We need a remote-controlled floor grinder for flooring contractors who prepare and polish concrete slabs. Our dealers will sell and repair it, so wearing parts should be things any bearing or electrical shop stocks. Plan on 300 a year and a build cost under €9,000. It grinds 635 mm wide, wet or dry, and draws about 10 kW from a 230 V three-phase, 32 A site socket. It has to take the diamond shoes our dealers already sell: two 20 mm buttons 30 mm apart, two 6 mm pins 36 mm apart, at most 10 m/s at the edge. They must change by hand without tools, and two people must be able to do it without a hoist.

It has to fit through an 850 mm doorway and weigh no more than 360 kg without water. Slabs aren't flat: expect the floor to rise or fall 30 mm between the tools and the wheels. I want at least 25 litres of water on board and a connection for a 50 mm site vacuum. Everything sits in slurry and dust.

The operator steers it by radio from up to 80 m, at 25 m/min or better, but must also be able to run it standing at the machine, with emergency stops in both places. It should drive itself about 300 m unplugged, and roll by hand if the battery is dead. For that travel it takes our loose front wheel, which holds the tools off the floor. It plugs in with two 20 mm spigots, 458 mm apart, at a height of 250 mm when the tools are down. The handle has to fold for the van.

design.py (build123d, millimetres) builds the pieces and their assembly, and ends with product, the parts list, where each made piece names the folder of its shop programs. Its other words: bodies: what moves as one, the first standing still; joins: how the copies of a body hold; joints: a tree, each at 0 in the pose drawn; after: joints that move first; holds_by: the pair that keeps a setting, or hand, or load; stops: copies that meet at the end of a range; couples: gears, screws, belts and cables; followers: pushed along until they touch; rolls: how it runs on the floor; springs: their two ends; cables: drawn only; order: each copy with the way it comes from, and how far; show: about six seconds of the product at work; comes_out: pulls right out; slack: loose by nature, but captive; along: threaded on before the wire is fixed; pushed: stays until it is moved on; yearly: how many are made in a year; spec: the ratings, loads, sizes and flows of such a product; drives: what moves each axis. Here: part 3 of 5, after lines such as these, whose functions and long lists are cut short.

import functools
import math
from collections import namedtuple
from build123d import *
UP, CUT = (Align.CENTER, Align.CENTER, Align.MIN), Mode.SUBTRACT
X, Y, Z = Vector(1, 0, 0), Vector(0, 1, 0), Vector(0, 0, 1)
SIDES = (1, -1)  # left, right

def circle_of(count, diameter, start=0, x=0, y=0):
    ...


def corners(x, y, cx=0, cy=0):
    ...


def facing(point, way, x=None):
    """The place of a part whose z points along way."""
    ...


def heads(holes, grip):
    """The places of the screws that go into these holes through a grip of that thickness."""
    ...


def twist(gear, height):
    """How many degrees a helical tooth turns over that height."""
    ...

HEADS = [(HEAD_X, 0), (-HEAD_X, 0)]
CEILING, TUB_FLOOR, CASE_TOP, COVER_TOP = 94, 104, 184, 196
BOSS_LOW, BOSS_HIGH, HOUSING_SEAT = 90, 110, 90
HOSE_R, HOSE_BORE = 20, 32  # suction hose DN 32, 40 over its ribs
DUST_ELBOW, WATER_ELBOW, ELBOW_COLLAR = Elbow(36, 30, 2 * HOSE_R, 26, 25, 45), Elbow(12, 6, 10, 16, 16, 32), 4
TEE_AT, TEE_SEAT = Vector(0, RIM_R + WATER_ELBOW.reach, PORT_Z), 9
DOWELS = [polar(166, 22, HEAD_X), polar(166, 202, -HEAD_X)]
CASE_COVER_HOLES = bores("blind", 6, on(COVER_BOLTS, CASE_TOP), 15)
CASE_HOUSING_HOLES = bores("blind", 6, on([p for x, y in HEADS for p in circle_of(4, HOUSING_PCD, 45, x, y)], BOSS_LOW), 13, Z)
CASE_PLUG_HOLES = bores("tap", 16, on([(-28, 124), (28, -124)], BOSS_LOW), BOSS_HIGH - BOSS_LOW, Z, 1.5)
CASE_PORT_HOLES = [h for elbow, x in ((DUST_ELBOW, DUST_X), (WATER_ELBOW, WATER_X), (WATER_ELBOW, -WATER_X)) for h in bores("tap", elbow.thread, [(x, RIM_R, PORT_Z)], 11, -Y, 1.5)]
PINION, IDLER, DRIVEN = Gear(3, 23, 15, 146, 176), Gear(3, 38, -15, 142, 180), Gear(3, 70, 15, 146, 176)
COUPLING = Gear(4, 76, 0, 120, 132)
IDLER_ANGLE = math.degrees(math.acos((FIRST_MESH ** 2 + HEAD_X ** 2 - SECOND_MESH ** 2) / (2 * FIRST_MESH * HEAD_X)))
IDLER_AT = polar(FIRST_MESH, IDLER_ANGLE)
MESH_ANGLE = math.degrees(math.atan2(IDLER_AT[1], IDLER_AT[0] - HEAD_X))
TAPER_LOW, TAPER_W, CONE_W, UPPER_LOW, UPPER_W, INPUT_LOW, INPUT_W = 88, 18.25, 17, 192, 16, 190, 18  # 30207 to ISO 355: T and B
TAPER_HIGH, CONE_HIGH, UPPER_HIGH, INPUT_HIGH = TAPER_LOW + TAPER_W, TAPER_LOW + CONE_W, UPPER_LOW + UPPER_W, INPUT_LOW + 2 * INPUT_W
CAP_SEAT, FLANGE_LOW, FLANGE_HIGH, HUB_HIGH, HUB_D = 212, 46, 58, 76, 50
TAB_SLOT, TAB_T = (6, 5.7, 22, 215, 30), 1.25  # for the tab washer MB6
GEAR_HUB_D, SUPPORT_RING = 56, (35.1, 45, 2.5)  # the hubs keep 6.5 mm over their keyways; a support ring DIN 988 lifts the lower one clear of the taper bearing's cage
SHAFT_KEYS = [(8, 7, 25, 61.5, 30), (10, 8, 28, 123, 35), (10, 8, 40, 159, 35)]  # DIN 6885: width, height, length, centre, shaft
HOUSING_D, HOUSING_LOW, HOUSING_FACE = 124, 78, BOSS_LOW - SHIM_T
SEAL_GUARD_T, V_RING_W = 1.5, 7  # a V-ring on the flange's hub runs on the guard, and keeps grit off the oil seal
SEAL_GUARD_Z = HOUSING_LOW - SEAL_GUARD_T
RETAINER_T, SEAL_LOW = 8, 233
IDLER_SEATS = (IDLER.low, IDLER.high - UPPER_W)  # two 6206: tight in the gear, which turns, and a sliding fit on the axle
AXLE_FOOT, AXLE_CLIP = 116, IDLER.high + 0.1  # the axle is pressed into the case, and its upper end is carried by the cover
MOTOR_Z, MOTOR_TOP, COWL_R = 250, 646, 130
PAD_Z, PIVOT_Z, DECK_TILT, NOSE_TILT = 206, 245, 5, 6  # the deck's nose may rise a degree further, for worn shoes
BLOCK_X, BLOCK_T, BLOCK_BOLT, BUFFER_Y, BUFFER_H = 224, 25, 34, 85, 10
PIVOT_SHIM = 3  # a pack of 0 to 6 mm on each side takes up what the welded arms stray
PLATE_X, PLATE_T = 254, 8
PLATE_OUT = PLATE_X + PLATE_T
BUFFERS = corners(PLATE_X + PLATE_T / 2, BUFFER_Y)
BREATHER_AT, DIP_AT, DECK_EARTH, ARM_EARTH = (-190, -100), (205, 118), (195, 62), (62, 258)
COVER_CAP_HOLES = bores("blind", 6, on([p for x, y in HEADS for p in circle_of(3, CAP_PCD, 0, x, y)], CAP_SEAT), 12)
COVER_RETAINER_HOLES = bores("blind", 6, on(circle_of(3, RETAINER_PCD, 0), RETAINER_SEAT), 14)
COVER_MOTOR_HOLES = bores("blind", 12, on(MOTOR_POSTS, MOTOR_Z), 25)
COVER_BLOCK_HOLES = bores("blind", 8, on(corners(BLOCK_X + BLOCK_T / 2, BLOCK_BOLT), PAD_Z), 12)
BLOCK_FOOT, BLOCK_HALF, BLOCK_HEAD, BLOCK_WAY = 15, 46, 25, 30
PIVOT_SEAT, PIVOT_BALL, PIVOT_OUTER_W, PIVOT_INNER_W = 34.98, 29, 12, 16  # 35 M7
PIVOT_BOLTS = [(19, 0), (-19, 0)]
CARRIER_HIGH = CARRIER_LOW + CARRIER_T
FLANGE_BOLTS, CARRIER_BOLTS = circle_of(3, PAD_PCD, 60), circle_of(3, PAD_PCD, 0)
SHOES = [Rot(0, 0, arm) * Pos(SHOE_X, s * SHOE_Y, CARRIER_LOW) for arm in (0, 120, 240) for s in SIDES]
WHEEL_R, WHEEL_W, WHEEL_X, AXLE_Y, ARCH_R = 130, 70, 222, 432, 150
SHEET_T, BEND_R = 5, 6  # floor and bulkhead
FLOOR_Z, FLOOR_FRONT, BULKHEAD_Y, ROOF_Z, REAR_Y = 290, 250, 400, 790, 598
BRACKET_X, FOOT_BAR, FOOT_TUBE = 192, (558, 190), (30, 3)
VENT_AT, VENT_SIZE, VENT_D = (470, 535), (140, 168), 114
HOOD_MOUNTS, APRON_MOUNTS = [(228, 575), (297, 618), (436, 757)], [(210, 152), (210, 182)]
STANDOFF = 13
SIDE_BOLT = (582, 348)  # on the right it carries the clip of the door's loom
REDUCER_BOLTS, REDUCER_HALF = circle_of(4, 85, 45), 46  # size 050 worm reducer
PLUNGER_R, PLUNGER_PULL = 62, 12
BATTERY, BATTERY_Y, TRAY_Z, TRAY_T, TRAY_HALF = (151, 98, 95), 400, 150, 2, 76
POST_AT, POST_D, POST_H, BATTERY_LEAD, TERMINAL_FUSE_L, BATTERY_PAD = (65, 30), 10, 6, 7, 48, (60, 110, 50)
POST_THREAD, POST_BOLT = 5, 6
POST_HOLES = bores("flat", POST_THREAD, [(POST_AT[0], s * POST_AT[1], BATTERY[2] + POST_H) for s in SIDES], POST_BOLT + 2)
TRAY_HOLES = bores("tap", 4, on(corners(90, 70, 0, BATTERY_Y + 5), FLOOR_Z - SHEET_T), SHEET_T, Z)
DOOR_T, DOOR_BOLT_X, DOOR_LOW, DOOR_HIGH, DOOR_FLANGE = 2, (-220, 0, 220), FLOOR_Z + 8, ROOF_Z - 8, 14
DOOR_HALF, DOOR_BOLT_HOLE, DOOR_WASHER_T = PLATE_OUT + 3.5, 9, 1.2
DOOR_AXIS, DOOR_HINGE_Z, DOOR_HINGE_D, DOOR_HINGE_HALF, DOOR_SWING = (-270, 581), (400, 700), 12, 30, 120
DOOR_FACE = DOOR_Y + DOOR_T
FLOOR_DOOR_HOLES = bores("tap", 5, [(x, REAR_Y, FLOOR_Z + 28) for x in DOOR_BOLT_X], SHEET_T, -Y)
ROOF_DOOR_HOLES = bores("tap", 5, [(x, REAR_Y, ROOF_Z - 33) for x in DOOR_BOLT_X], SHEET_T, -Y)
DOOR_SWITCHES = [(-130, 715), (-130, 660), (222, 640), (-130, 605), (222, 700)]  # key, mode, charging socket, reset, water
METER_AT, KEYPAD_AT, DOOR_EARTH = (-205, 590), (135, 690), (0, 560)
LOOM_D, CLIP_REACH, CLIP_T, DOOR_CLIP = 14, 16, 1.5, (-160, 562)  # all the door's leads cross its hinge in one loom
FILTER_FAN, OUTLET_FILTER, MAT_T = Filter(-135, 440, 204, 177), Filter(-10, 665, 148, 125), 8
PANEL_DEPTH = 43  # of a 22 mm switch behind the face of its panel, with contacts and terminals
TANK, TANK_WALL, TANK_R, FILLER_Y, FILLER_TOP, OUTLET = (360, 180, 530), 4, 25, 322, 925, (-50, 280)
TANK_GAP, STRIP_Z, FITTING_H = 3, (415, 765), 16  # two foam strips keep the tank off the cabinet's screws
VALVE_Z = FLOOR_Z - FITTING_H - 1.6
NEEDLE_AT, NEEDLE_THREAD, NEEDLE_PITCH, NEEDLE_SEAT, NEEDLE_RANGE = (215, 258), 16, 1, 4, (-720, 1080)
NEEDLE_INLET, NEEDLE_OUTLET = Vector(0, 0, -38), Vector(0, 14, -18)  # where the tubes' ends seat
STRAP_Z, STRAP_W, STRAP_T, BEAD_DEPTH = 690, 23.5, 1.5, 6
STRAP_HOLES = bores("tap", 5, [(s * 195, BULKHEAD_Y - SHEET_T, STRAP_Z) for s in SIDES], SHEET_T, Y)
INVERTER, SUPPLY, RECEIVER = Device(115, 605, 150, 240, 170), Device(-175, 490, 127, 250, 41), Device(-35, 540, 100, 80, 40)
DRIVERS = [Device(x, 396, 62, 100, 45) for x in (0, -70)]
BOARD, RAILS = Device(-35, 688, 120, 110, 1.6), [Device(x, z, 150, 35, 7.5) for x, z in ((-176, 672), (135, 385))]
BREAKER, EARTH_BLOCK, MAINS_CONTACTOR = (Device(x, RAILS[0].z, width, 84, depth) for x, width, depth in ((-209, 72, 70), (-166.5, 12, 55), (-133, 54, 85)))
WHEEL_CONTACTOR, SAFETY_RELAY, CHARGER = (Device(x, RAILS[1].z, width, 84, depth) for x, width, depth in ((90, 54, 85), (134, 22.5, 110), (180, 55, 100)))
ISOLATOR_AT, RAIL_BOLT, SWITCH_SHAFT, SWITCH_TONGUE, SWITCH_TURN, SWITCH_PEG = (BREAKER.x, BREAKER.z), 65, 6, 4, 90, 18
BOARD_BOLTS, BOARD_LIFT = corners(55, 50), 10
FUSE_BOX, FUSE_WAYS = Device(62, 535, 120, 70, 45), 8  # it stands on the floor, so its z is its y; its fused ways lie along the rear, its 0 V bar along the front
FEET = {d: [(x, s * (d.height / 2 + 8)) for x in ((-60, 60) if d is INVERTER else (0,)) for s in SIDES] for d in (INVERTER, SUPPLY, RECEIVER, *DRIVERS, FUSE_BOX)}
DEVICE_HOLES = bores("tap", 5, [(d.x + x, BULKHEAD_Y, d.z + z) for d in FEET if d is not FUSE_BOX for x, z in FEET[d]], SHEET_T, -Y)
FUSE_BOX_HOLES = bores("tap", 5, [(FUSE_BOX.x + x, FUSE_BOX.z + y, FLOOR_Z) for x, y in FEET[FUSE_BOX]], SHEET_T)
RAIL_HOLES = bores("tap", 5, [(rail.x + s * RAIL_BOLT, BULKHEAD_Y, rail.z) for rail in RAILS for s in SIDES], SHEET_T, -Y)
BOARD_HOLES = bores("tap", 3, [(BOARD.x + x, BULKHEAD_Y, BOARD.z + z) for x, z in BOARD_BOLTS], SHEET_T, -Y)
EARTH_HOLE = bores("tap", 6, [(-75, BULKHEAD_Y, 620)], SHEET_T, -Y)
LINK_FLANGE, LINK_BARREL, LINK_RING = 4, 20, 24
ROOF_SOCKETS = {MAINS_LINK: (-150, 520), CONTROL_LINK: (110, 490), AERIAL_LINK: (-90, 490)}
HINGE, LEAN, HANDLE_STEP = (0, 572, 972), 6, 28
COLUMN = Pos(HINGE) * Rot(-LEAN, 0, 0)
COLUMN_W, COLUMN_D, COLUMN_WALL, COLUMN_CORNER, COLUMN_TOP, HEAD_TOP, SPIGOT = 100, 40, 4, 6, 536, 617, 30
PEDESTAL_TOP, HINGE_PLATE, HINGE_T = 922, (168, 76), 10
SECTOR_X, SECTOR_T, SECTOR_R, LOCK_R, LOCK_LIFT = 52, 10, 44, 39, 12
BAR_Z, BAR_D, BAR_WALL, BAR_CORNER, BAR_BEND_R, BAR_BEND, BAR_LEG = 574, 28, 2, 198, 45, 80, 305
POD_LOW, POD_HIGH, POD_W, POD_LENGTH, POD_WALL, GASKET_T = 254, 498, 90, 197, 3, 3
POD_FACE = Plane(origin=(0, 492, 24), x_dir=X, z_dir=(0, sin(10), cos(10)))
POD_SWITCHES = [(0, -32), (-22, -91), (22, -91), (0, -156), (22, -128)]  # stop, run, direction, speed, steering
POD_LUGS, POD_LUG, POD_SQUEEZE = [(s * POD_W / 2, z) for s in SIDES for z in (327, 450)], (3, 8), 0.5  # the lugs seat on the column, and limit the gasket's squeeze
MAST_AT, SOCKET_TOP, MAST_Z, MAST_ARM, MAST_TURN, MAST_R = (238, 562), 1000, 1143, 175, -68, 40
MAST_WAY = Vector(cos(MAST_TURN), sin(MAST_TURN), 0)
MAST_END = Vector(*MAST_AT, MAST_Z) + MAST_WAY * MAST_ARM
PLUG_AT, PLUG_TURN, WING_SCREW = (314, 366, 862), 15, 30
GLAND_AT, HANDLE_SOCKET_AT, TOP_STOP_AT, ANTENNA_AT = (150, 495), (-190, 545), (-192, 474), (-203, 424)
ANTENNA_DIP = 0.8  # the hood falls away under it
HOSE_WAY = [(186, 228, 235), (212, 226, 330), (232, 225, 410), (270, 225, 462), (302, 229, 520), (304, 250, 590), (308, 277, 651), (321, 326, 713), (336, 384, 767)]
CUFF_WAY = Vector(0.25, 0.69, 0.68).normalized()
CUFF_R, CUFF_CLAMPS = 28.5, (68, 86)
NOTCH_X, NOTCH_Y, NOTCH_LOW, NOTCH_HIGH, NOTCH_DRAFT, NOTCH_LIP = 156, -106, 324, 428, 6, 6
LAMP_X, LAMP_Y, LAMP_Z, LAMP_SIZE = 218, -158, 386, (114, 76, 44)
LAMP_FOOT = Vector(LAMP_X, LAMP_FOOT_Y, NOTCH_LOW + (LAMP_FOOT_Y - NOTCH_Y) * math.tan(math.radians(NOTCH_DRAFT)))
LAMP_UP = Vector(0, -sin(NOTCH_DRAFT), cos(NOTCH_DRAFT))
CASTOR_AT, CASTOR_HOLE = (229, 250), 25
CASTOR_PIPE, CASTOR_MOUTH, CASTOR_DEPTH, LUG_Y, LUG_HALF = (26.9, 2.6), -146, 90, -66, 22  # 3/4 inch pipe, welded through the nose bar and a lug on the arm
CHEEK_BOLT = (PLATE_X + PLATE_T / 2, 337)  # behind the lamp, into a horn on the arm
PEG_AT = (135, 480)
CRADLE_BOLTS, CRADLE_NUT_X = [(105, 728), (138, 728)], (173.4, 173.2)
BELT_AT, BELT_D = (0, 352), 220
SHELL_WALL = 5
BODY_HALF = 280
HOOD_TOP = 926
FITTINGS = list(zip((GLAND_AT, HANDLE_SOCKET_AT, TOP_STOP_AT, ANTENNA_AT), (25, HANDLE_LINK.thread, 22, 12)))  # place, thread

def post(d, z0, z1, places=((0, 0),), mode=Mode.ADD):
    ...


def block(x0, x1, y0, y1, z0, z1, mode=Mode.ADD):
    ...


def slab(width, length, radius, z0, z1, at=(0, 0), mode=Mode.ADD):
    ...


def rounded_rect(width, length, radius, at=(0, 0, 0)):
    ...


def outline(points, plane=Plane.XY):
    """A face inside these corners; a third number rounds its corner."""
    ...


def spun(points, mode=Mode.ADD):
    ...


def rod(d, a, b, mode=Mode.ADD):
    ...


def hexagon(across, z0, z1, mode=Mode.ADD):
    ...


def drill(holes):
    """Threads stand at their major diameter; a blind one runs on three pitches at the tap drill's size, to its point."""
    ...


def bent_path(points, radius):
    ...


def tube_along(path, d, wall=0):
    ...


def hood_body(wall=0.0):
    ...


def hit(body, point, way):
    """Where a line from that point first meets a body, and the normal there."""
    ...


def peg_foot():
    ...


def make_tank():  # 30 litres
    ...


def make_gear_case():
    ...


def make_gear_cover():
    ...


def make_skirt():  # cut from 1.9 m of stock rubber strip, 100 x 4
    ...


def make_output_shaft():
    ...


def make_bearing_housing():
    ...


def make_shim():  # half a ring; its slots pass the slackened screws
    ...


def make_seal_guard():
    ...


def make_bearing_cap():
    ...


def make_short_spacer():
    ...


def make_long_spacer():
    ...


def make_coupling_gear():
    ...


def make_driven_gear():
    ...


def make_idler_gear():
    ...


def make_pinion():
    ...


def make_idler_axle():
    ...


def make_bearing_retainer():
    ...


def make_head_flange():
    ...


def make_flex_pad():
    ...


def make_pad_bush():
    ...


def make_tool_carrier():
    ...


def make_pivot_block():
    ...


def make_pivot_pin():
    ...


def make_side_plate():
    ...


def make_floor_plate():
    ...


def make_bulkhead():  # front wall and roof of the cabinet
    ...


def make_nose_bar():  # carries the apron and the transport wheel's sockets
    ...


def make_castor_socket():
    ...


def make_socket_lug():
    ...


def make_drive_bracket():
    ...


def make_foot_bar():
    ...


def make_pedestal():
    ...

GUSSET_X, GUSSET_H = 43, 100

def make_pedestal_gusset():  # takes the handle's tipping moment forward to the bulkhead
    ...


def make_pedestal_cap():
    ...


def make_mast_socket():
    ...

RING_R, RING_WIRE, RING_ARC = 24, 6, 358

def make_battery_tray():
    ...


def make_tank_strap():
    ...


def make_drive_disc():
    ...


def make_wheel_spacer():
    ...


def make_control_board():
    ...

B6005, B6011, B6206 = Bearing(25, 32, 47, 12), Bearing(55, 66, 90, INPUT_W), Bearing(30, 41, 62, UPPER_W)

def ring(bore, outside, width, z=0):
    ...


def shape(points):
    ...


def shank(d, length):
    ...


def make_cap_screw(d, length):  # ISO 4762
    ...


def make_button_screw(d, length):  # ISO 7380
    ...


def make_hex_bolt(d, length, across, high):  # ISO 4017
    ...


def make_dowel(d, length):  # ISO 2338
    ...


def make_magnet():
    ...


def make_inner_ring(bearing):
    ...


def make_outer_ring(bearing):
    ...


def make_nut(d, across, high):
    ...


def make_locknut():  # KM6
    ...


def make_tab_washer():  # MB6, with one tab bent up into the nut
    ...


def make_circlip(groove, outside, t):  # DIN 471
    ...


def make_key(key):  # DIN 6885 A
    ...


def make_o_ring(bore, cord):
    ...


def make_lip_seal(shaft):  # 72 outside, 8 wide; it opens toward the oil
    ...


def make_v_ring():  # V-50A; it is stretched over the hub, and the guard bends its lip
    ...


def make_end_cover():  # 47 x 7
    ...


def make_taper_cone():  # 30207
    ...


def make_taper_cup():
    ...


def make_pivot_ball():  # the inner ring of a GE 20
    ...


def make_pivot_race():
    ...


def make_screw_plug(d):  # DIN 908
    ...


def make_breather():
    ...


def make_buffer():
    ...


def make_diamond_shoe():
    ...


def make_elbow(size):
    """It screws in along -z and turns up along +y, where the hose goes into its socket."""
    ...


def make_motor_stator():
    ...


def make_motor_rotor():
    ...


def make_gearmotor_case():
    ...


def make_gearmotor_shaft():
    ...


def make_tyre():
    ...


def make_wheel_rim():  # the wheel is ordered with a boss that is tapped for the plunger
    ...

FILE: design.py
def make_hub_cap():  # it is pushed onto the wheel's tapered hub
    return shape([(7.5, 60), (35.5, 60), (36.94, 48), (40, 48), (40, 60), (37, 62.5), (7.5, 62.5)])


def make_plunger_body():
    with BuildPart() as body:
        post(16, -22, 0)
        hexagon(19, 0, 8)
        post(15, 8, 16)
        post(8.1, -22, 16, mode=CUT)
        post(12.2, -10, -7 + PLUNGER_PULL, mode=CUT)
    return body.part


def make_plunger_pin():
    return shape([(0, -22 - PLUNGER_PULL), (3.4, -22 - PLUNGER_PULL), (4, -21 - PLUNGER_PULL), (4, -10), (6, -10), (6, -7), (4, -7), (4, 16.2), (8, 16.2), (8, 24), (14, 27), (14, 32), (10, 35), (0, 35)])


def make_battery():
    with BuildPart() as battery:
        Box(*BATTERY, align=UP)
        chamfer(battery.edges(), 2)
        post(POST_D, BATTERY[2], BATTERY[2] + POST_H, [(POST_AT[0], s * POST_AT[1]) for s in SIDES])
        drill(POST_HOLES)
    return battery.part


def make_post_boot():  # covers a post and its lug; the lead leaves along x
    lead = POST_H + BATTERY_LEAD / 2
    with BuildPart() as boot:
        spun([(0, 0), (9, 0), (9, 16, 3), (0, 16)])
        rod(BATTERY_LEAD + 4, (0, 0, lead), (16, 0, lead))
        post(POST_D - 0.3, 0, POST_H + BATTERY_LEAD, mode=CUT)
        rod(BATTERY_LEAD, (0, 0, lead), (16, 0, lead), CUT)
    return boot.part


def make_terminal_fuse():  # a captive bolt under its own cover holds it on the plus post; the lead leaves along x
    lead = POST_H + BATTERY_LEAD / 2
    with BuildPart() as fuse:
        slab(TERMINAL_FUSE_L + 10, 20, 6, 0, 20, (TERMINAL_FUSE_L / 2 - 5, 0))
        post(POST_D + 1, 0, POST_H, mode=CUT)
        post(POST_THREAD, POST_H - POST_BOLT, POST_H)
        rod(BATTERY_LEAD, (TERMINAL_FUSE_L - 10, 0, lead), (TERMINAL_FUSE_L, 0, lead), CUT)
    return fuse.part


def make_foam(width, length, t):  # self-adhesive, drawn as it is before it is squeezed
    with BuildPart() as pad:
        Box(width, length, t, align=UP)
    return pad.part


def make_device(device, terminals, ends=(-1,)):
    """A boxed unit on a 2 mm foot with fixing holes; a terminal strip stands along its lower end, or along both."""
    w, h, d = device.width, device.height, device.depth
    with BuildPart() as box:
        slab(w, h, 3, 0, d)
        slab(w - 10, h + 30, 3, 0, 2)
        post(5.5, 0, 2, FEET[device], CUT)
        for end in ends:
            block(-w / 2 + 6, w / 2 - 6, end * h / 2, end * (h / 2 - 16), d - 14, d, CUT)
            post(5, d - 14, d - 11, [(x * (w - 24) / (terminals - 1) - w / 2 + 12, end * (h / 2 - 8)) for x in range(terminals)])
        with Locations((0, -sum(ends) * h / 8, d)), GridLocations(8, 0, int(w / 12), 1):  # vents
            Box(3, h / 3, 3, mode=CUT)
    return box.part


def make_din_rail():  # EN 60715 TH35
    with BuildPart() as rail:
        half = [(13.5, 0), (13.5, 6.5), (17.5, 6.5), (17.5, 7.5), (12.5, 7.5), (12.5, 1)]
        extrude(outline(half + [(-y, z) for y, z in half[::-1]], Plane.YZ), RAILS[0].width / 2, both=True)
        post(5.5, 0, 1, [(s * RAIL_BOLT, 0) for s in SIDES], CUT)
    return rail.part


def make_rail_unit(device):
    """Switchgear that clips on the rail."""
    width, end, depth = device.width, device.height / 2, device.depth
    half = [(17.55, 7.5), (17.55, 6.45), (16.8, 6.45), (18.5, 3), (end, 3), (end, depth - 24), (22, depth - 24), (22, depth)]
    with BuildPart() as unit:
        extrude(outline(half + [(-y, z) for y, z in half[::-1]], Plane.YZ), width / 2, both=True)
        block(-width / 3, width / 3, -5, 5, depth, depth + 7)
        post(min(7, width / 3), depth - 28, depth - 24, corners(width / 4, 32), CUT)
    return unit.part


def make_breaker():  # with its rotary drive
    with BuildPart() as breaker:
        add(make_rail_unit(BREAKER))
        slab(56, 40, 3, BREAKER.depth, BREAKER.depth + 22)
        post(20.1, BREAKER.depth + 8, BREAKER.depth + 14.1, mode=CUT)
        post(14.1, BREAKER.depth + 14.1, BREAKER.depth + 22, mode=CUT)
    return breaker.part


def make_breaker_shaft():  # its tongue enters the knob's slot as the door shuts
    end = DOOR_FACE - BULKHEAD_Y - 20
    with BuildPart() as shaft:
        post(20, BREAKER.depth + 8.1, BREAKER.depth + 14)
        post(14, BREAKER.depth + 14, BREAKER.depth + 30)
        block(-SWITCH_SHAFT / 2, SWITCH_SHAFT / 2, -SWITCH_SHAFT / 2, SWITCH_SHAFT / 2, BREAKER.depth + 30, end - 12)
        block(-7, 7, -SWITCH_TONGUE / 2, SWITCH_TONGUE / 2, end - 12, end)
    return shaft.part


def make_isolator_plate():
    with BuildPart() as plate:
        slab(64, 64, 6, 0, 8)
        post(22, -16, 0)
        post(14.1, -16, 8, mode=CUT)
        with BuildSketch(Plane.XY.offset(4)):  # the knob's peg runs from off to on
            SlotArc(Edge.make_circle(SWITCH_PEG, start_angle=-SWITCH_TURN, end_angle=0), 4.04)
        extrude(amount=4, mode=CUT)
    return plate.part


def make_isolator_knob():  # drawn at off, where its slot lies level and lets the door swing
    half = [(SWITCH_TONGUE / 2 + 0.2, -18), (SWITCH_TONGUE / 2 + 0.2, -24), (SWITCH_TONGUE / 2 + 3.2, -28)]
    with BuildPart() as knob:
        spun([(0, -28), (10, -28), (10, -16.1), (7, -16.1), (7, 8.1), (25, 8.1), (25, 16), (0, 16)])
        slab(58, 14, 5, 16, 34)
        post(4, 4.5, 8.1, [(SWITCH_PEG, 0)])
        extrude(outline(half + [(-y, z) for y, z in half[::-1]], Plane.YZ), 11, both=True, mode=CUT)
        rod(8, (-18, -8, 25), (-18, 8, 25), CUT)  # for a padlock
    return knob.part


def make_door_hinge_pin():  # the half on the frame, with the rib that the open door's flange stops on
    r, flange = DOOR_HINGE_D / 2, -DOOR_HALF - DOOR_T - DOOR_AXIS[0]
    with BuildPart() as half:
        post(DOOR_HINGE_D, -DOOR_HINGE_HALF, 0)
        spun([(0, 0), (3.5, 0), (3.5, 18), (2, 20), (0, 20)])
        block(0, -PLATE_OUT - DOOR_AXIS[0], -3, 3, -DOOR_HINGE_HALF, 0)
        extrude(outline([(flange, 0), (flange, r + 7), (flange - 5, r + 7), (flange - 5, 0)], Plane.XY.offset(-DOOR_HINGE_HALF)).rotate(Axis.Z, DOOR_SWING), DOOR_HINGE_HALF - 1, dir=Z)
    return half.part


def make_door_hinge_socket():  # the half on the door
    with BuildPart() as half:
        post(DOOR_HINGE_D, 0, DOOR_HINGE_HALF)
        block(-2, -DOOR_HALF - DOOR_T - DOOR_AXIS[0], 0, 18, 0, DOOR_HINGE_HALF)
        post(7.06, 0, 22, mode=CUT)
    return half.part


def make_loom_clip():  # a rubber-lined P-clip; its foot lies on z = 0 and its loop along x
    loop = (0, -CLIP_REACH, LOOM_D / 2 + CLIP_T)
    with BuildPart() as clip:
        add(facing(loop, X) * Solid.make_cylinder(LOOM_D / 2 + CLIP_T - 0.1, 12, Plane.XY.offset(-6)))
        extrude(outline([(-6, -CLIP_REACH), (6, -CLIP_REACH), (6, 6, 4), (-6, 6, 4)]), CLIP_T, dir=Z)
        rod(LOOM_D, Vector(loop) - X * 6, Vector(loop) + X * 6, CUT)
        post(5.5, 0, CLIP_T, mode=CUT)
    return clip.part


GUARD_T = 3


def make_finger_guard():
    with BuildPart() as guard:
        slab(120, 120, 6, 0, GUARD_T)
        post(VENT_D, 0, GUARD_T, mode=CUT)
        for d in range(102, 20, -16):
            add(ring(d - 4, d, GUARD_T))
        with PolarLocations(0, 2, 0, 180):
            Box(116, 3, GUARD_T, align=UP)
        post(10, 0, GUARD_T)
        post(4.5, 0, GUARD_T, corners(52.5, 52.5), CUT)
    return guard.part


def make_filter(unit):
    """A louvred frame that snaps into the door and holds a mat."""
    body, room = unit.opening - 0.4, unit.opening - 10
    with BuildPart() as frame:
        slab(unit.size, unit.size, 8, 0, MAT_T + 6)
        slab(body, body, 3, -18, 0)
        extrude(outline([(s * x, z) for s in SIDES for x, z in ((body / 2 + 0.7, -DOOR_T), (body / 2 - 1, -9))[::s]], Plane.XZ), 20, both=True)  # catches
        slab(room, room, 3, 0, MAT_T, mode=CUT)
        slab(room - 10, room - 10, 3, -18, 0, mode=CUT)
        for k in range(int(room / 12)):  # louvres, which shed water
            low = 12 * k - room / 2 + 1
            extrude(outline([(low + 6, MAT_T), (low + 12, MAT_T), (low + 6, MAT_T + 6), (low, MAT_T + 6)], Plane.YZ), room / 2 - 5, both=True, mode=CUT)
    return frame.part


def make_filter_mat(unit):
    with BuildPart() as mat:
        slab(unit.opening - 10, unit.opening - 10, 3, 0, MAT_T)
    return mat.part


def make_vent_mat():
    with BuildPart() as mat:
        post(VENT_D, 0, MAT_T)
    return mat.part


def make_fan():
    body = FILTER_FAN.opening - 0.4
    with BuildPart() as fan:
        slab(body, body, 3, -22, -18)
        post(152, -78, -22)
        post(144, -78, -18, mode=CUT)
        post(56, -78, -34)
        with Locations((0, 0, -78)), PolarLocations(50, 4):
            Box(48, 5, 3, align=UP)
        with Locations((0, 0, -52)), PolarLocations(47, 7):
            Box(42, 32, 2, rotation=(35, 0, 0))
    return fan.part


def make_standoff(d, across, high, stud, depth):
    with BuildPart() as standoff:
        hexagon(across, 0, high)
        post(d, -stud, 0)
        post(d, high - depth, high, mode=CUT)
    return standoff.part


def make_grommet(hole, t, bore):
    r = hole / 2
    return shape([(bore / 2, 2), (r + 2.5, 2), (r + 2.5, 0), (r, 0), (r, -t), (r + 1, -t), (r - 1, -t - 2), (bore / 2, -t - 2)])


def make_gland(thread, cable):
    with BuildPart() as gland:
        post(thread, -10, 0)
        hexagon(thread + 3, 0, 5)
        post(thread, 5, 11)
        hexagon(thread + 3, 11, 19)
        spun([(0, 19), (thread / 2 + 1, 19), (cable / 2 + 2, 24), (0, 24)])
        post(cable, -10, 24, mode=CUT)
    return gland.part


def make_socket(link):
    """It screws into a panel on its own seal; a key in its barrel clocks the plug."""
    with BuildPart() as socket:
        post(link.thread, -10, 0)
        post(link.thread - 3, -18, -10)
        hexagon(link.barrel + 4, 0, LINK_FLANGE)
        post(link.barrel, LINK_FLANGE, LINK_BARREL)
        post(link.barrel - 4, LINK_FLANGE + 4, LINK_BARREL, mode=CUT)
        block(link.barrel / 2 - 3, link.barrel / 2 - 1, -1, 1, LINK_FLANGE + 4, LINK_BARREL)
    return socket.part


def plug_outlet(link):
    """Where the cable leaves an angled plug."""
    return Vector(0, -link.barrel * 1.25, LINK_RING + link.barrel / 2)


def make_cable_plug(link, angled=True):
    r, low = link.barrel / 2, LINK_FLANGE + 2
    with BuildPart() as plug:
        spun([(r, low), (r + 3, low), (r + 3, LINK_RING), (0, LINK_RING), (0, low + 3), (r - 2.2, low + 3), (r - 2.2, LINK_BARREL), (r, LINK_BARREL)])
        block(r - 3.2, r - 2, -1.2, 1.2, low, LINK_BARREL, CUT)
        if angled:
            mouth = plug_outlet(link)
            post(link.barrel, LINK_RING, LINK_RING + link.barrel)
            rod(link.cable + 7, Z * mouth.Z, mouth)
            rod(link.cable, mouth + Y * 8, mouth, CUT)
        else:
            spun([(0, LINK_RING), (r, LINK_RING), (link.cable / 2 + 1, LINK_RING + 16), (link.cable / 2, LINK_RING + 16), (link.cable / 2, LINK_RING + 6), (0, LINK_RING + 6)])
    return plug.part


def make_lamp_plug():  # plug and socket, mated and latched
    with BuildPart() as pair:
        slab(18, 11, 4, -24, 0)
        slab(15, 9, 3, 0, 24)
        block(-3, 3, 4, 8, -8, 10)
        post(4, -24, 24, mode=CUT)
    return pair.part


def panel_body(d, depth=PANEL_DEPTH):
    return [(0, -depth), (d / 2 - 0.5, -depth), (d / 2 - 0.5, -9), (d / 2, -9), (d / 2, 0)]


def make_bezel():  # of a 22 mm button
    return shape(panel_body(22) + [(14.5, 0), (14.5, 10), (13, 12), (11.5, 12), (11.5, 6), (0, 6)])


def make_button():
    return shape([(0, 6), (11.4, 6), (11.4, 13), (9, 14), (0, 14.5)])


def make_knob():
    with BuildPart() as knob:
        spun([(0, 6), (11.4, 6), (11.4, 14), (10, 26), (0, 26)])
        block(-2, 2, -12, 12, 14, 27)
    return knob.part


def make_mushroom():
    return shape([(0, 6), (9, 6), (9, 16), (16, 18), (16, 22), (11, 25), (0, 26)])


def make_toggle():
    with BuildPart() as toggle:
        spun(panel_body(12, 24) + [(6, 9), (0, 9)])
        hexagon(17, 0, 3)
        spun([(0, 9), (2, 9), (3, 24, 2), (0, 24)])
    return toggle.part


def make_panel_unit():  # key switch, selector or socket for a 22 mm hole
    with BuildPart() as unit:
        spun(panel_body(22) + [(14.5, 0), (14.5, 8), (12, 11), (0, 11)])
        block(-2, 2, -9, 9, 11, 20)
    return unit.part


def make_meter():
    return shape([(0, -35), (25, -35), (26.4, -DOOR_T - 0.6), (26.4, -DOOR_T), (25.9, -DOOR_T), (25.9, 0), (29, 0), (28, 4), (24, 4), (24, 3), (0, 3)])


def make_keypad():
    with BuildPart() as keypad:
        slab(70, 90, 4, 0, 16)
        slab(96, 16, 4, 0, 3)
        post(4.5, 0, 3, [(s * 42, 0) for s in SIDES], CUT)
        block(-26, 26, 14, 36, 15, 16, CUT)
        post(11, 16, 17.5, [(x, y) for x in (-20, 0, 20) for y in (-6, -26)])
    return keypad.part


def make_antenna():
    return shape(shank(12, 12) + [(12, 0), (12, 8), (10.5, 46), (7, 50), (0, 50)])


def make_filler_cap():
    with BuildPart() as cap:
        spun([(23, -14), (24.4, -14), (25.4, -6), (24.85, -TANK_WALL - 0.4), (24.85, 0), (38, 0), (38, 12), (34, 16), (1, 16), (1, 3), (23, 3)])
        with PolarLocations(39, 16):
            Cylinder(3, 40, mode=CUT)
    return cap.part


def make_water_valve():  # its coil is round and in line, so it turns beside the batteries; the tube pushes into its foot
    with BuildPart() as valve:
        post(16, 0, 17)
        hexagon(24, -12, 0)
        post(34, -50, -12)
        post(15, -66, -50)
        post(6, -66, 17, mode=CUT)
        post(WATER_ELBOW.hose, -66, -50, mode=CUT)
    return valve.part


def needle_lift(angle):
    return angle / 360 * NEEDLE_PITCH


def make_needle_valve():  # angle pattern: the water comes in along z and leaves along y, both by push-in sockets
    tube, inlet, outlet = WATER_ELBOW.hose, NEEDLE_INLET.Z, NEEDLE_OUTLET
    with BuildPart() as valve:
        post(NEEDLE_THREAD, 0, 16)
        hexagon(22, -30, 0)
        post(tube + 5, inlet - 16, -30)
        rod(tube + 5, Z * outlet.Z, outlet + Y * 16)
        spun([(0, inlet - 16), (tube / 2, inlet - 16), (tube / 2, inlet), (3, inlet), (3, -28), (NEEDLE_SEAT / 2, -28), (NEEDLE_SEAT / 2, -24), (5, -24), (5, -13), (4, -13), (4, -9), (5, -9),
              (5, needle_lift(NEEDLE_RANGE[1]) - 3), (4, needle_lift(NEEDLE_RANGE[1]) - 3), (4, 16), (0, 16)], CUT)
        rod(6, Z * outlet.Z, outlet, CUT)
        rod(tube, outlet, outlet + Y * 16, CUT)
    return valve.part


def make_needle():  # its cone meets the seat when it is shut, and its collar the gland when it is wide open
    seat = -24 - needle_lift(NEEDLE_RANGE[0])
    with BuildPart() as needle:
        spun([(0, seat - 3), (NEEDLE_SEAT / 2 - 1.5, seat - 3), (NEEDLE_SEAT / 2, seat), (NEEDLE_SEAT / 2 + 0.5, seat + 1), (NEEDLE_SEAT / 2 + 0.5, -16), (3.98, -16), (3.98, -5), (4.9, -5), (4.9, -3), (4, -3),
              (4, 20), (7, 20), (7, 35), (6, 36), (0, 36)])
        with Locations((0, 0, 22)), PolarLocations(7.4, 12):  # flutes
            Cylinder(1, 14, align=UP, mode=CUT)
    return needle.part


def make_water_tee():  # push-in, its branch along z
    tube = WATER_ELBOW.hose
    with BuildPart() as tee:
        for way in (X, -X, Z):
            rod(tube + 5, (0, 0, 0), way * (TEE_SEAT + 16))
        for way in (X, -X, Z):
            rod(WATER_ELBOW.bore, (0, 0, 0), way * TEE_SEAT, CUT)
            rod(tube, way * TEE_SEAT, way * (TEE_SEAT + 16), CUT)
    return tee.part


def make_lamp_housing():
    w, h, d = LAMP_SIZE
    with BuildPart() as lamp:
        slab(w, h, 9, -12, 0)
        slab(w - 14, h - 14, 5, -7, 0, mode=CUT)
        slab(w - 16, h - 12, 6, -26, -12)
        with Locations((0, 0, -d)), GridLocations(9, 0, 10, 1):  # fins
            Box(3, h - 16, d - 25, align=UP)
        block(-19, 19, -h / 2 - 12, -h / 2 + 7, -30, -14)
        rod(6, (-20, -h / 2 - 6, -22), (20, -h / 2 - 6, -22), CUT)
    return lamp.part


def make_lamp_face():
    w, h, _ = LAMP_SIZE
    with BuildPart() as face:
        slab(w - 14, h - 14, 5, -7, -1)
        with Locations((0, 0, -6)), GridLocations(32, 29, 3, 2):  # six reflectors, each round its LED
            Cone(5, 13.5, 5, align=UP, mode=CUT)
            Cone(4, 2.5, 3, align=UP)
        post(5, -1, 0.5, [(s * 47, 0) for s in SIDES])
    return face.part


LAMP_PIN = Vector(LAMP_X, LAMP_Y + 22, LAMP_Z - LAMP_SIZE[1] / 2 - 6)


def make_lamp_foot():
    pin = (facing(LAMP_FOOT, LAMP_UP).inverse() * Pos(LAMP_PIN)).position
    with BuildPart() as foot:
        block(-21, 21, -12, 12, 0, pin.Z + 5)
        block(-19, 19, -12, 12, 7, 40, CUT)
        rod(6, (-24, pin.Y, pin.Z), (24, pin.Y, pin.Z))
        add([place * make_nut(5, 10, 4) for place in outward(21, pin.Y, pin.Z)])  # head and nut of the bolt that it tilts on
        post(6, 0, 7, mode=CUT)
    return foot.part


def make_remote_base():
    with BuildPart() as base:
        slab(216, 126, 12, 0, 59)
        slab(220, 130, 14, 50, 59)  # the rim under the console
        extrude(rounded_rect(150, 40, 4).moved(Plane.XZ.offset(63).location * Pos(0, 25)), 2, dir=-Y)  # the cell's cover
        for x, y, d, high in ((-62, 15, 30, 118), (62, 15, 30, 118), (-25, -20, 16, 120), (15, 10, 26, 116)):
            post(d, 101, high, [(x, y)])
            post(8, 59, 101, [(x, y)])
        for x in (-62, 62):  # joysticks
            add(Pos(x, 15, 118) * shape([(0, 0), (4, 0), (5, 14), (11, 26), (9, 33), (0, 34)]))
        for x in (-92, -42, 72):  # toggle switches
            post(5, 59, 124, [(x, -42)])
        for y in (-28, 24):
            rod(20, (116, y, 78), (123, y, 78))
            rod(8, (100, y, 78), (116, y, 78))
            post(8, 59, 78, [(100, y)])
    return base.part


def make_remote_console():
    with BuildPart() as console:
        slab(232, 136, 8, 59, 101)
        slab(108, 60, 4, 101, 106, (32, -34))
        add(make_remote_base(), mode=CUT)
    return console.part


def make_remote_guard():
    with BuildPart() as guard:
        tube_along(bent_path([(-10, 70, 142), (-126, 70, 142), (-126, -68, 158), (-10, -68, 150), (126, -68, 158), (126, 70, 142), (10, 70, 142)], 24), 15)
        add(facing((-80, 70, 142), X) * shape([(0, 0), *((11 + 2 * (k % 2), 16 * k, 12)[:3 if 0 < k < 10 else 2] for k in range(11)), (0, 160)]))  # finger grooves
        for sx, sy in corners(1, 1):
            top = 149 - 6 * sy
            loft([rounded_rect(10, 18, 4, (sx * 121, sy * 52, 86)), rounded_rect(10, 20, 4, (sx * 121, sy * 52, 102)), rounded_rect(11, 40, 4, (sx * 124, sy * 42, top))], ruled=True)
    return guard.part


def make_remote_stop():
    return shape([(0, 0), (6, 0), (6, 4), (9, 5), (9, 17), (0, 18)])


def make_remote_belt():
    """The remote's padded belt stands on edge on the hood. It has a piped edge, a band of webbing and a keeper."""
    def shape_of(drop):
        return outline([(-104, 860), (104, 860), (104, 922 - drop, 6), (35, 972 - drop, 70), (-55, 966 - drop, 70), (-104, 905 - drop, 6)], Plane.XZ.offset(-230))

    def layer(d, face):
        return (Pos(BELT_AT) * ring(BELT_D - 12, d, 120, 860)) & Solid.extrude(face, Y * 120)

    with BuildPart() as belt:
        add(layer(BELT_D, shape_of(0)))
        add(layer(BELT_D + 5, shape_of(0) - Pos(0, 0, -7) * scale(shape_of(0), (1.1, 1, 1), about=(0, 0, 0))))
        add(layer(BELT_D + 3, outline([(-98, 904), (98, 912), (84, 926), (-90, 918)], Plane.XZ.offset(-230))))
        add(layer(BELT_D + 8, outline([(-46, 900), (-41, 900), (-47, 944), (-52, 944)], Plane.XZ.offset(-230))))
        add(hood_body(), mode=CUT)
    return belt.part


def make_plug_body():  # IEC 60309, 32 A, IP67
    with BuildPart() as plug:
        spun([(0, 42), (50, 42), (50, 62), (33, 64), (33, 78), (25, 96), (24, 118), (26.5, 118), (26.5, 148), (18, 163), (7, 163), (7, 110), (0, 110)])
        with Locations((0, 0, 42)), PolarLocations(50, 16):
            Box(4, 9, 20, align=UP)
        rib = Solid.extrude(outline([(24, 120), (29, 120), (29, 149), (20.5, 163), (16, 163)], Plane.XZ.offset(-2.5)), -Y * 5)
        add([Rot(0, 0, 360 * k / 14) * rib for k in range(14)])
        extrude(outline([(-22, 84), (-22, 102), (-42, 102)], Plane.XZ), 5, both=True)
    return plug.part


def make_plug_sleeve():
    with BuildPart() as sleeve:
        spun([(28.7, 0), (31.7, 0), (31.7, 42), (0, 42), (0, 38), (28.7, 38)])
        post(6, 4, 38, circle_of(5, 30.3))
        block(30, 39, -3, 3, 3, 9)
    return sleeve.part


def hose_path():
    return Edge.make_spline([Vector(p) for p in HOSE_WAY], tangents=[Vector(0.25, 0, 1), CUFF_WAY])


def make_dust_hose():
    path = hose_path()
    count = 2 * round(path.length / 9)
    hoop = lambda k, r: Wire.make_circle(r, Plane(origin=path @ (k / count), z_dir=(way := path % (k / count)), x_dir=Y.cross(way)))
    outer, inner = [hoop(k, HOSE_R - 2.5 * (k % 2)) for k in range(count + 1)], [hoop(k, HOSE_BORE / 2) for k in (*range(0, count, 6), count)]
    walls = [face for hoops in (outer, inner) for face in Shell.make_loft(hoops, ruled=True).faces()]
    return Solid(Shell(walls + [Face(outer[k], [inner[k]]) for k in (0, -1)])).fix()


def make_hose_cuff():
    return shape([(HOSE_BORE / 2, 0), (22.5, 0), (24, 2), (24, 36), (32, 40), (32, 58), (CUFF_R, 62), (CUFF_R, 116), (27, 118), (25, 118), (25, 56), (HOSE_BORE / 2, 38)])


def make_cuff_clamp():  # DIN 3017 worm drive
    with BuildPart() as clamp:
        add(ring(2 * CUFF_R - 0.2, 2 * CUFF_R + 1.6, 8))
        block(CUFF_R + 0.3, CUFF_R + 8, -8, 8, -0.5, 8.5)
        add(facing((CUFF_R + 4.5, 8, 4), Y) * make_nut(2, 7, 6))
    return clamp.part


def clip_place():
    path = hose_path()
    spot = min((k / 400 for k in range(401)), key=lambda u: abs((path @ u).Z - HOOD_MOUNTS[1][1] - 14))
    return facing(path @ spot, path % spot)


def make_hose_clip():
    y, z = HOOD_MOUNTS[1]
    with BuildPart() as clip:
        add(clip_place() * ring(2 * HOSE_R - 0.6, 2 * HOSE_R + 5, 10, -5))
        extrude(outline([(y + 9, z - 9, 4), (y + 9, z + 5, 4), (y - 32, z + 20), (y - 36, z + 11), (y - 6, z - 9, 4)], Plane.YZ.offset(BODY_HALF)), 3, dir=X)
        rod(6.6, (BODY_HALF, y, z), (BODY_HALF + 3, y, z), CUT)
    return clip.part


def make_grip(length, closed):
    bore = BAR_D / 2 - 0.2
    return shape([(bore, length), (16.5, length), (17.5, length - 2), (17.5, 0), (15.5, -2), *([(0, -2), (0, 0)] if closed else [(bore, -2)]), (bore, 0)])


def make_clamp_lever():
    with BuildPart() as lever:
        spun(shank(8, 38) + [(7, 0), (7, 12), (9.5, 14), (9.5, 30), (7, 33), (0, 33)])
        add(Solid.make_cone(6.5, 4.5, 66, Plane(origin=(0, 0, 24), z_dir=(0.5, -0.84, 0.2))))
    return lever.part


def make_wing_screw():  # DIN 316 M6
    with BuildPart() as screw:
        spun(shank(6, WING_SCREW) + [(6, 0), (5, 10), (0, 10)])
        extrude(outline([(-5, 1), (5, 1), (20, 12, 4), (14, 22, 4), (0, 9), (-14, 22, 4), (-20, 12, 4)], Plane.YZ), 2, both=True)
    return screw.part


def make_blanking_plug():
    return shape([(0, -6), (12.5, -6), (12.8, -COLUMN_WALL), (12, -COLUMN_WALL), (12, 0), (17, 0), (15, 5), (8, 8), (0, 8.5)])


# ---------------------------------------------------------------- where the copies stand
HERE, SIDEWAYS, FORWARD, BACKWARD = Location(), Plane.YZ.location, Plane.XZ.location, Plane((0, 0, 0), -X, Y).location


def meshing(phase, gear, line, mate):
    """How a gear stands so that a gap meets its mate's tooth; line runs from the first one's centre to its own."""
    return line + 180 + (180 - (phase - line) * gear.teeth) / mate.teeth


def outward(x, y, z):
    """A place on each side of the machine, its z pointing outward."""
    return [facing((s * x, y, z), s * X) for s in SIDES]


def on_castor_line(y):
    """A place on the axis of each of the transport wheel's sockets, its z pointing forward and its x outward."""
    return [facing((s * CASTOR_AT[0], y, CASTOR_AT[1]), -Y, s * X) for s in SIDES]


def in_cabinet(device, lift=0):
    return Pos(device.x, BULKHEAD_Y + lift, device.z) * BACKWARD


def on_door(x, z):
    return Pos(x, DOOR_FACE, z) * BACKWARD


HEAD_TURNS = (0, 180 / COUPLING.teeth)
IDLER_TURN = meshing(0, DRIVEN, MESH_ANGLE, IDLER)
SEATS = [Pos(at) for at in HEADS]
SPINDLES = [seat * Rot(0, 0, angle) for seat, angle in zip(SEATS, HEAD_TURNS)]
ROTOR = Rot(0, 0, meshing(IDLER_TURN, IDLER, IDLER_ANGLE + 180, PINION))
IDLER_SEAT, UNDER = Pos(IDLER_AT), Rot(180, 0, 0)
PAD_SEATS = [Pos(*p, FLANGE_LOW) for p in CARRIER_BOLTS] + [Pos(*p, CARRIER_HIGH) * UNDER for p in FLANGE_BOLTS]
PORTS = [Pos(h.at) * BACKWARD * Rot(0, 0, turn) for h, turn in zip(CASE_PORT_HOLES, (0, -90, 90))]
NEEDLE = facing((-PLATE_X, *NEEDLE_AT), -X)
PIVOTS, PIVOT_BEARINGS = (outward(x, 0, PIVOT_Z) for x in (PLATE_OUT, BLOCK_X + BLOCK_T - PIVOT_OUTER_W / 2))
WHEELS = outward(WHEEL_X, AXLE_Y, WHEEL_R)
PLUNGERS = [wheel * Pos(PLUNGER_R, 0, 22) for wheel in WHEELS]
POSTS = [Pos(POST_AT[0], BATTERY_Y + s * BATTERY[1] / 2 + k * POST_AT[1], TRAY_Z + BATTERY[2]) * Rot(0, 0, way) for (s, k), way in zip(corners(1, 1), (180, -90, 90, 135))]  # plus, the two in series, minus
SWITCH_SEATS, ISOLATOR = [on_door(*at) for at in DOOR_SWITCHES], on_door(*ISOLATOR_AT)
ROOF_SEATS, HANDLE_SOCKET = {link: Pos(*at, ROOF_Z) for link, at in ROOF_SOCKETS.items()}, Pos(*HANDLE_SOCKET_AT, HOOD_TOP)
LAMP_PLUGS = [facing((s * 215, -20, 305), -Y) for s in SIDES]
CUFF = facing(HOSE_WAY[-1], CUFF_WAY, CUFF_WAY.cross(X + Y * 0.3))
EARTH_SEATS = [*heads(EARTH_HOLE, 0), facing((PLATE_X, *ARM_EARTH), -X), Pos(*DECK_EARTH, PAD_Z)]
DOOR_STUDS = [facing((x, DOOR_FACE, z), -Y) for x, z in (DOOR_EARTH, DOOR_CLIP)]
LOOM_CLIPS = [DOOR_STUDS[1] * Pos(0, 0, DOOR_T), facing((-PLATE_X, *SIDE_BOLT), X, -Z)]
DOOR_SCREW_HOLES = FLOOR_DOOR_HOLES + ROOF_DOOR_HOLES
DOOR_SEATS = heads(DOOR_SCREW_HOLES, DOOR_FACE - REAR_Y)
HOOD_SEATS = [place for y, z in HOOD_MOUNTS for place in outward(PLATE_OUT, y, z)]
APRON_SEATS = [place for y, z in APRON_MOUNTS for place in outward(PLATE_OUT, y, z)]
SHELL_SEATS = HOOD_SEATS[:2] + HOOD_SEATS[4:] + APRON_SEATS + HOOD_SEATS[3:4]  # the tenth holds the hose's clip
SHELL_OUT, WASHER_T = Pos(0, 0, STANDOFF + SHELL_WALL), 1.6
CHEEK_SEATS = [facing((s * CHEEK_BOLT[0], NOTCH_Y, CHEEK_BOLT[1]), -Y) for s in SIDES]
LAMPS = [Pos(s * LAMP_X, LAMP_Y, LAMP_Z) * FORWARD for s in SIDES]
LAMP_FEET = [facing((s * LAMP_X, LAMP_FOOT.Y, LAMP_FOOT.Z), LAMP_UP) for s in SIDES]
CRADLE_SEATS = [place for x, at in zip(CRADLE_NUT_X, CRADLE_BOLTS) for place in outward(x, *at)]
RING_AT = MAST_END + MAST_WAY * (RING_WIRE / 2) + Z * (RING_R - 9)
TOP_STOP = Pos(*TOP_STOP_AT, HOOD_TOP)
COLUMN_FACE = COLUMN * Pos(0, -COLUMN_D / 2, 0) * FORWARD
POD = COLUMN_FACE * Pos(0, 0, GASKET_T - POD_SQUEEZE)  # it squeezes its gasket
BUTTONS = [POD * POD_FACE.location * Pos(at) for at in POD_SWITCHES]
UNDER_POD = [place * Pos(0, 0, -POD_WALL) for place in BUTTONS]
UNDER_HOOD = [Pos(*at, HOOD_TOP - SHELL_WALL - ANTENNA_DIP * (at == ANTENNA_AT)) for at, _ in FITTINGS]
AXLE_ENDS = outward(SECTOR_X + SECTOR_T, *HINGE[1:])

if __name__ == "__main__":
    cap, button = make_cap_screw, make_button_screw
    shaft, housing, coupling_gear, flange, pad, bush, carrier = make_output_shaft(), make_bearing_housing(), make_coupling_gear(), make_head_flange(), make_flex_pad(), make_pad_bush(), make_tool_carrier()
    shoe, magnet, side_plate, standoff, shim = make_diamond_shoe(), make_magnet(), make_side_plate(), make_standoff(6, 10, STANDOFF, 8, 9), make_shim()
    peg_x, hood_x = peg_foot()[0].X, hit(hood_body(), (360, *PEG_AT), -X)[0].X
    assembly = Compound(children=[
        HERE * make_gear_case(),  # Gear case-1
        HERE * make_gear_cover(),  # Gear cover-1
        HERE * make_skirt(),  # Skirt-1
        *[Pos(*at, CASE_TOP - 12.5) * make_dowel(6, 24) for at in DOWELS],  # Dowel
        *[place * cap(6, 25) for place in heads(CASE_COVER_HOLES, COVER_TOP - CASE_TOP)],  # Cover screw
        *[place * make_screw_plug(16) for place in heads(CASE_PLUG_HOLES, 0)],  # Oil plug
        Pos(*BREATHER_AT, PAD_Z) * make_breather(),  # Breather-1
        Pos(*DIP_AT, PAD_Z) * make_screw_plug(12),  # Dip plug-1
        PORTS[0] * make_elbow(DUST_ELBOW),  # Dust elbow-1
        *[port * make_elbow(WATER_ELBOW) for port in PORTS[1:]],  # Water elbow
        Pos(TEE_AT) * make_water_tee(),  # Water tee-1
        *[seat * housing for seat in SEATS],  # Bearing housing

        *[seat * Pos(0, 0, HOUSING_FACE) * Rot(0, 0, angle) * shim for seat in SEATS for angle in (0, 180)],  # Shim
        *[seat * Pos(0, 0, SEAL_GUARD_Z) * make_seal_guard() for seat in SEATS],  # Seal guard
        *[place * cap(6, 25) for place in heads(CASE_HOUSING_HOLES, BOSS_LOW - SEAL_GUARD_Z)],  # Housing screw
        *[seat * Pos(0, 0, 97) * make_o_ring(85, 3) for seat in SEATS],  # O-ring
        *[seat * Pos(0, 0, 79) * make_lip_seal(42) for seat in SEATS],  # Lip seal
        *[seat * Pos(0, 0, TAPER_LOW) * make_taper_cup() for seat in SEATS],  # Taper cup
        *[seat * Pos(0, 0, TAPER_LOW) * make_taper_cone() for seat in SEATS],  # Taper cone
        *[seat * ring(*SUPPORT_RING, CONE_HIGH) for seat in SEATS],  # Support ring
        *[spindle * shaft for spindle in SPINDLES],  # Output shaft
        *[spindle * make_key(SHAFT_KEYS[0]) for spindle in SPINDLES],  # Flange key
        *[spindle * make_key(SHAFT_KEYS[1]) for spindle in SPINDLES],  # Coupling key
        SPINDLES[0] * make_key(SHAFT_KEYS[2]),  # Gear key-1
        *[spindle * coupling_gear for spindle in SPINDLES],  # Coupling gear
        SPINDLES[0] * make_driven_gear(),  # Driven gear-1
        SPINDLES[0] * make_short_spacer(),  # Short spacer-1
        SPINDLES[1] * make_long_spacer(),  # Long spacer-1
        *[seat * Pos(0, 0, UPPER_LOW) * make_inner_ring(B6206) for seat in SEATS],  # Upper bearing inner
        *[seat * Pos(0, 0, UPPER_LOW) * make_outer_ring(B6206) for seat in SEATS],  # Upper bearing outer
        *[spindle * Pos(0, 0, UPPER_HIGH) * make_tab_washer() for spindle in SPINDLES],  # Tab washer
        *[spindle * Pos(0, 0, UPPER_HIGH + TAB_T) * make_locknut() for spindle in SPINDLES],  # Locknut
        *[seat * make_bearing_cap() for seat in SEATS],  # Bearing cap
        *[place * cap(6, 16) for place in heads(COVER_CAP_HOLES, 6)],  # Cap screw
        IDLER_SEAT * make_idler_axle(),  # Idler axle-1
        IDLER_SEAT * Rot(0, 0, IDLER_TURN - twist(IDLER, DRIVEN.low - IDLER.low)) * make_idler_gear(),  # Idler gear-1
        *[IDLER_SEAT * Pos(0, 0, z) * make_inner_ring(B6206) for z in IDLER_SEATS],  # Idler bearing inner
        *[IDLER_SEAT * Pos(0, 0, z) * make_outer_ring(B6206) for z in IDLER_SEATS],  # Idler bearing outer
        IDLER_SEAT * Pos(0, 0, AXLE_CLIP) * make_circlip(28.6, 35.6, 1.5),  # Idler circlip-1
        ROTOR * make_pinion(),  # Pinion-1
        *[Pos(0, 0, INPUT_LOW + k * INPUT_W) * make_inner_ring(B6011) for k in range(2)],  # Pinion bearing inner
        *[Pos(0, 0, INPUT_LOW + k * INPUT_W) * make_outer_ring(B6011) for k in range(2)],  # Pinion bearing outer
        ROTOR * Pos(0, 0, INPUT_HIGH) * make_circlip(52, 63, 2),  # Pinion circlip-1
        ROTOR * Pos(0, 0, PINION.low) * make_end_cover(),  # End cover-1
        HERE * make_bearing_retainer(),  # Bearing retainer-1
        Pos(0, 0, SEAL_LOW + 8) * UNDER * make_lip_seal(55),  # Pinion seal-1
        *[place * cap(6, 20) for place in heads(COVER_RETAINER_HOLES, RETAINER_T)],  # Retainer screw
        Pos(0, 0, MOTOR_Z) * make_motor_stator(),  # Motor stator-1
        ROTOR * Pos(0, 0, MOTOR_Z) * make_motor_rotor(),  # Motor rotor-1
        *[place * make_hex_bolt(12, 35, 18, 7.5) for place in heads(COVER_MOTOR_HOLES, 13)],  # Motor bolt
        *[spindle * flange for spindle in SPINDLES],  # Head flange
        *[spindle * Pos(0, 0, SEAL_GUARD_Z - V_RING_W) * make_v_ring() for spindle in SPINDLES],  # V-ring
        *[spindle * Pos(0, 0, FLANGE_LOW - 3) * ring(11, 34, 3) for spindle in SPINDLES],  # Flange washer
        *[spindle * Pos(0, 0, FLANGE_LOW - 3) * UNDER * cap(10, 20) for spindle in SPINDLES],  # Flange screw
        *[spindle * Pos(0, 0, CARRIER_HIGH) * pad for spindle in SPINDLES],  # Flex pad
        *[spindle * seat * bush for spindle in SPINDLES for seat in PAD_SEATS],  # Pad bush
        *[spindle * seat * Pos(0, 0, 2) * cap(8, 30) for spindle in SPINDLES for seat in PAD_SEATS],  # Pad bolt
        *[spindle * carrier for spindle in SPINDLES],  # Tool carrier
        *[spindle * seat * magnet for spindle in SPINDLES for seat in SHOES],  # Magnet
        *[spindle * seat * shoe for spindle in SPINDLES for seat in SHOES],  # Diamond shoe
        *[facing((s * BLOCK_X, 0, PIVOT_Z), s * X, s * Y) * make_pivot_block() for s in SIDES],  # Pivot block
        *[place * cap(8, 25) for place in heads(COVER_BLOCK_HOLES, BLOCK_FOOT)],  # Block screw
        *[place * make_pivot_race() for place in PIVOT_BEARINGS],  # Pivot bearing outer
        *[place * make_pivot_ball() for place in PIVOT_BEARINGS],  # Pivot bearing inner
        *[Pos(*at, PAD_Z) * make_buffer() for at in BUFFERS],  # Buffer
        *[place * ring(20.1, 28, PIVOT_SHIM) for place in outward(PLATE_X - PIVOT_SHIM, 0, PIVOT_Z)],  # Pivot shim
        *[place * make_pivot_pin() for place in PIVOTS],  # Pivot pin
        *[place * Pos(*at, 6) * cap(6, 14) for place in PIVOTS for at in PIVOT_BOLTS],  # Pivot screw

        *[Pos(x, 0, 0) * SIDEWAYS * side_plate for x in (PLATE_X, -PLATE_OUT)],  # Side plate
        HERE * make_floor_plate(),  # Floor plate-1
        HERE * make_bulkhead(),  # Bulkhead-1
        HERE * make_nose_bar(),  # Nose bar-1
        *[place * make_socket_lug() for place in on_castor_line(LUG_Y + PLATE_T / 2)],  # Socket lug
        *[place * make_castor_socket() for place in on_castor_line(CASTOR_MOUTH + CASTOR_DEPTH)],  # Castor socket
        *[Pos(x, AXLE_Y, WHEEL_R) * SIDEWAYS * make_drive_bracket() for x in (BRACKET_X, -BRACKET_X - PLATE_T)],  # Drive bracket
        Pos(0, *FOOT_BAR) * SIDEWAYS * make_foot_bar(),  # Foot bar-1
        Pos(*HINGE[:2], ROOF_Z) * make_pedestal(),  # Pedestal-1
        *[Pos(x, 0, ROOF_Z) * SIDEWAYS * make_pedestal_gusset() for x in (GUSSET_X, -GUSSET_X - SHEET_T)],  # Pedestal gusset
        Pos(*HINGE[:2], PEDESTAL_TOP - HINGE_T) * make_pedestal_cap(),  # Pedestal cap-1
        Pos(*MAST_AT, ROOF_Z) * make_mast_socket(),  # Mast socket-1
        *[Pos(s * (BRACKET_X - REDUCER_HALF), AXLE_Y, WHEEL_R) * make_gearmotor_case() for s in SIDES],  # Gearmotor case
        *[wheel * make_gearmotor_shaft() for wheel in WHEELS],  # Gearmotor shaft
        *[place * Pos(at) * button(8, 20) for place in outward(BRACKET_X + PLATE_T, AXLE_Y, WHEEL_R) for at in REDUCER_BOLTS],  # Gearmotor screw
        *[wheel * make_drive_disc() for wheel in WHEELS],  # Drive disc
        *[wheel * make_wheel_rim() for wheel in WHEELS],  # Wheel rim
        *[wheel * make_tyre() for wheel in WHEELS],  # Tyre
        *[wheel * Pos(0, 0, z) * make_inner_ring(B6005) for wheel in WHEELS for z in (4, 44)],  # Wheel bearing inner
        *[wheel * Pos(0, 0, z) * make_outer_ring(B6005) for wheel in WHEELS for z in (4, 44)],  # Wheel bearing outer
        *[wheel * make_wheel_spacer() for wheel in WHEELS],  # Wheel spacer
        *[wheel * Pos(0, 0, 56) * ring(9, 28, 3) for wheel in WHEELS],  # Wheel washer
        *[wheel * Pos(0, 0, 59) * cap(8, 20) for wheel in WHEELS],  # Wheel screw
        *[wheel * make_hub_cap() for wheel in WHEELS],  # Hub cap
        *[place * make_plunger_body() for place in PLUNGERS],  # Plunger body
        *[place * make_plunger_pin() for place in PLUNGERS],  # Plunger pin
        HERE * make_battery_tray(),  # Battery tray-1
        *[place * button(4, 6) for place in heads(TRAY_HOLES, TRAY_T)],  # Tray screw
        *[Pos(0, BATTERY_Y + s * BATTERY[1] / 2, TRAY_Z) * make_battery() for s in SIDES],  # Battery
        POSTS[0] * make_terminal_fuse(),  # Battery fuse-1
        *[place * make_post_boot() for place in POSTS[1:]],  # Post boot
        Pos(0, BATTERY_Y, FLOOR_Z - SHEET_T) * UNDER * make_foam(*BATTERY_PAD),  # Battery pad-1
        *[Pos(0, BULKHEAD_Y - SHEET_T, z) * FORWARD * make_foam(300, 20, TANK_GAP + 1) for z in STRIP_Z],  # Tank strip
        HERE * make_tank(),  # Tank-1
        Pos(*OUTLET, FLOOR_Z) * ring(16, 36, FITTING_H, -FITTING_H),  # Tank fitting-1
        HERE * make_tank_strap(),  # Tank strap-1
        *[place * button(5, 8) for place in heads(STRAP_HOLES, STRAP_T)],  # Strap screw
        Pos(0, FILLER_Y, FILLER_TOP) * make_filler_cap(),  # Filler cap-1
        Pos(*OUTLET, VALVE_Z) * ring(16, 23, 2),  # Valve seal-1
        Pos(*OUTLET, VALVE_Z) * make_water_valve(),  # Water valve-1
        NEEDLE * make_needle_valve(),  # Needle valve body-1
        NEEDLE * make_needle(),  # Needle valve knob-1
        NEEDLE * Pos(0, 0, PLATE_T) * make_nut(NEEDLE_THREAD, 20, 4),  # Needle valve nut-1

        in_cabinet(INVERTER) * make_device(INVERTER, 9),  # Inverter-1
        in_cabinet(SUPPLY) * make_device(SUPPLY, 7),  # Power supply-1
        in_cabinet(RECEIVER) * make_device(RECEIVER, 8),  # Receiver-1
        *[in_cabinet(driver) * make_device(driver, 5) for driver in DRIVERS],  # Wheel driver
        Pos(FUSE_BOX.x, FUSE_BOX.z, FLOOR_Z) * make_device(FUSE_BOX, FUSE_WAYS, SIDES),  # Fuse box-1
        *[in_cabinet(rail) * make_din_rail() for rail in RAILS],  # DIN rail
        *[place * ring(5.3, 10, 1) for place in heads(RAIL_HOLES, 1)],  # Rail washer
        *[place * button(5, 8) for place in heads(DEVICE_HOLES + RAIL_HOLES + FUSE_BOX_HOLES, 2)],  # Cabinet screw
        in_cabinet(BREAKER) * make_breaker(),  # Breaker-1
        in_cabinet(BREAKER) * make_breaker_shaft(),  # Breaker shaft-1
        *[in_cabinet(unit) * make_rail_unit(unit) for unit in (MAINS_CONTACTOR, WHEEL_CONTACTOR)],  # Contactor
        in_cabinet(SAFETY_RELAY) * make_rail_unit(SAFETY_RELAY),  # Safety relay-1
        in_cabinet(CHARGER) * make_rail_unit(CHARGER),  # Battery charger-1
        *[place * make_standoff(3, 5.5, BOARD_LIFT, SHEET_T, 6) for place in heads(BOARD_HOLES, 0)],  # Board standoff
        in_cabinet(BOARD, BOARD_LIFT) * make_control_board(),  # Control board-1
        *[place * cap(3, 6) for place in heads(BOARD_HOLES, BOARD_LIFT + BOARD.depth)],  # Board screw
        in_cabinet(EARTH_BLOCK) * make_rail_unit(EARTH_BLOCK),  # Earth terminal-1
        *[seat * ring(6.4, 11, 0.7) for seat in EARTH_SEATS],  # Earth washer
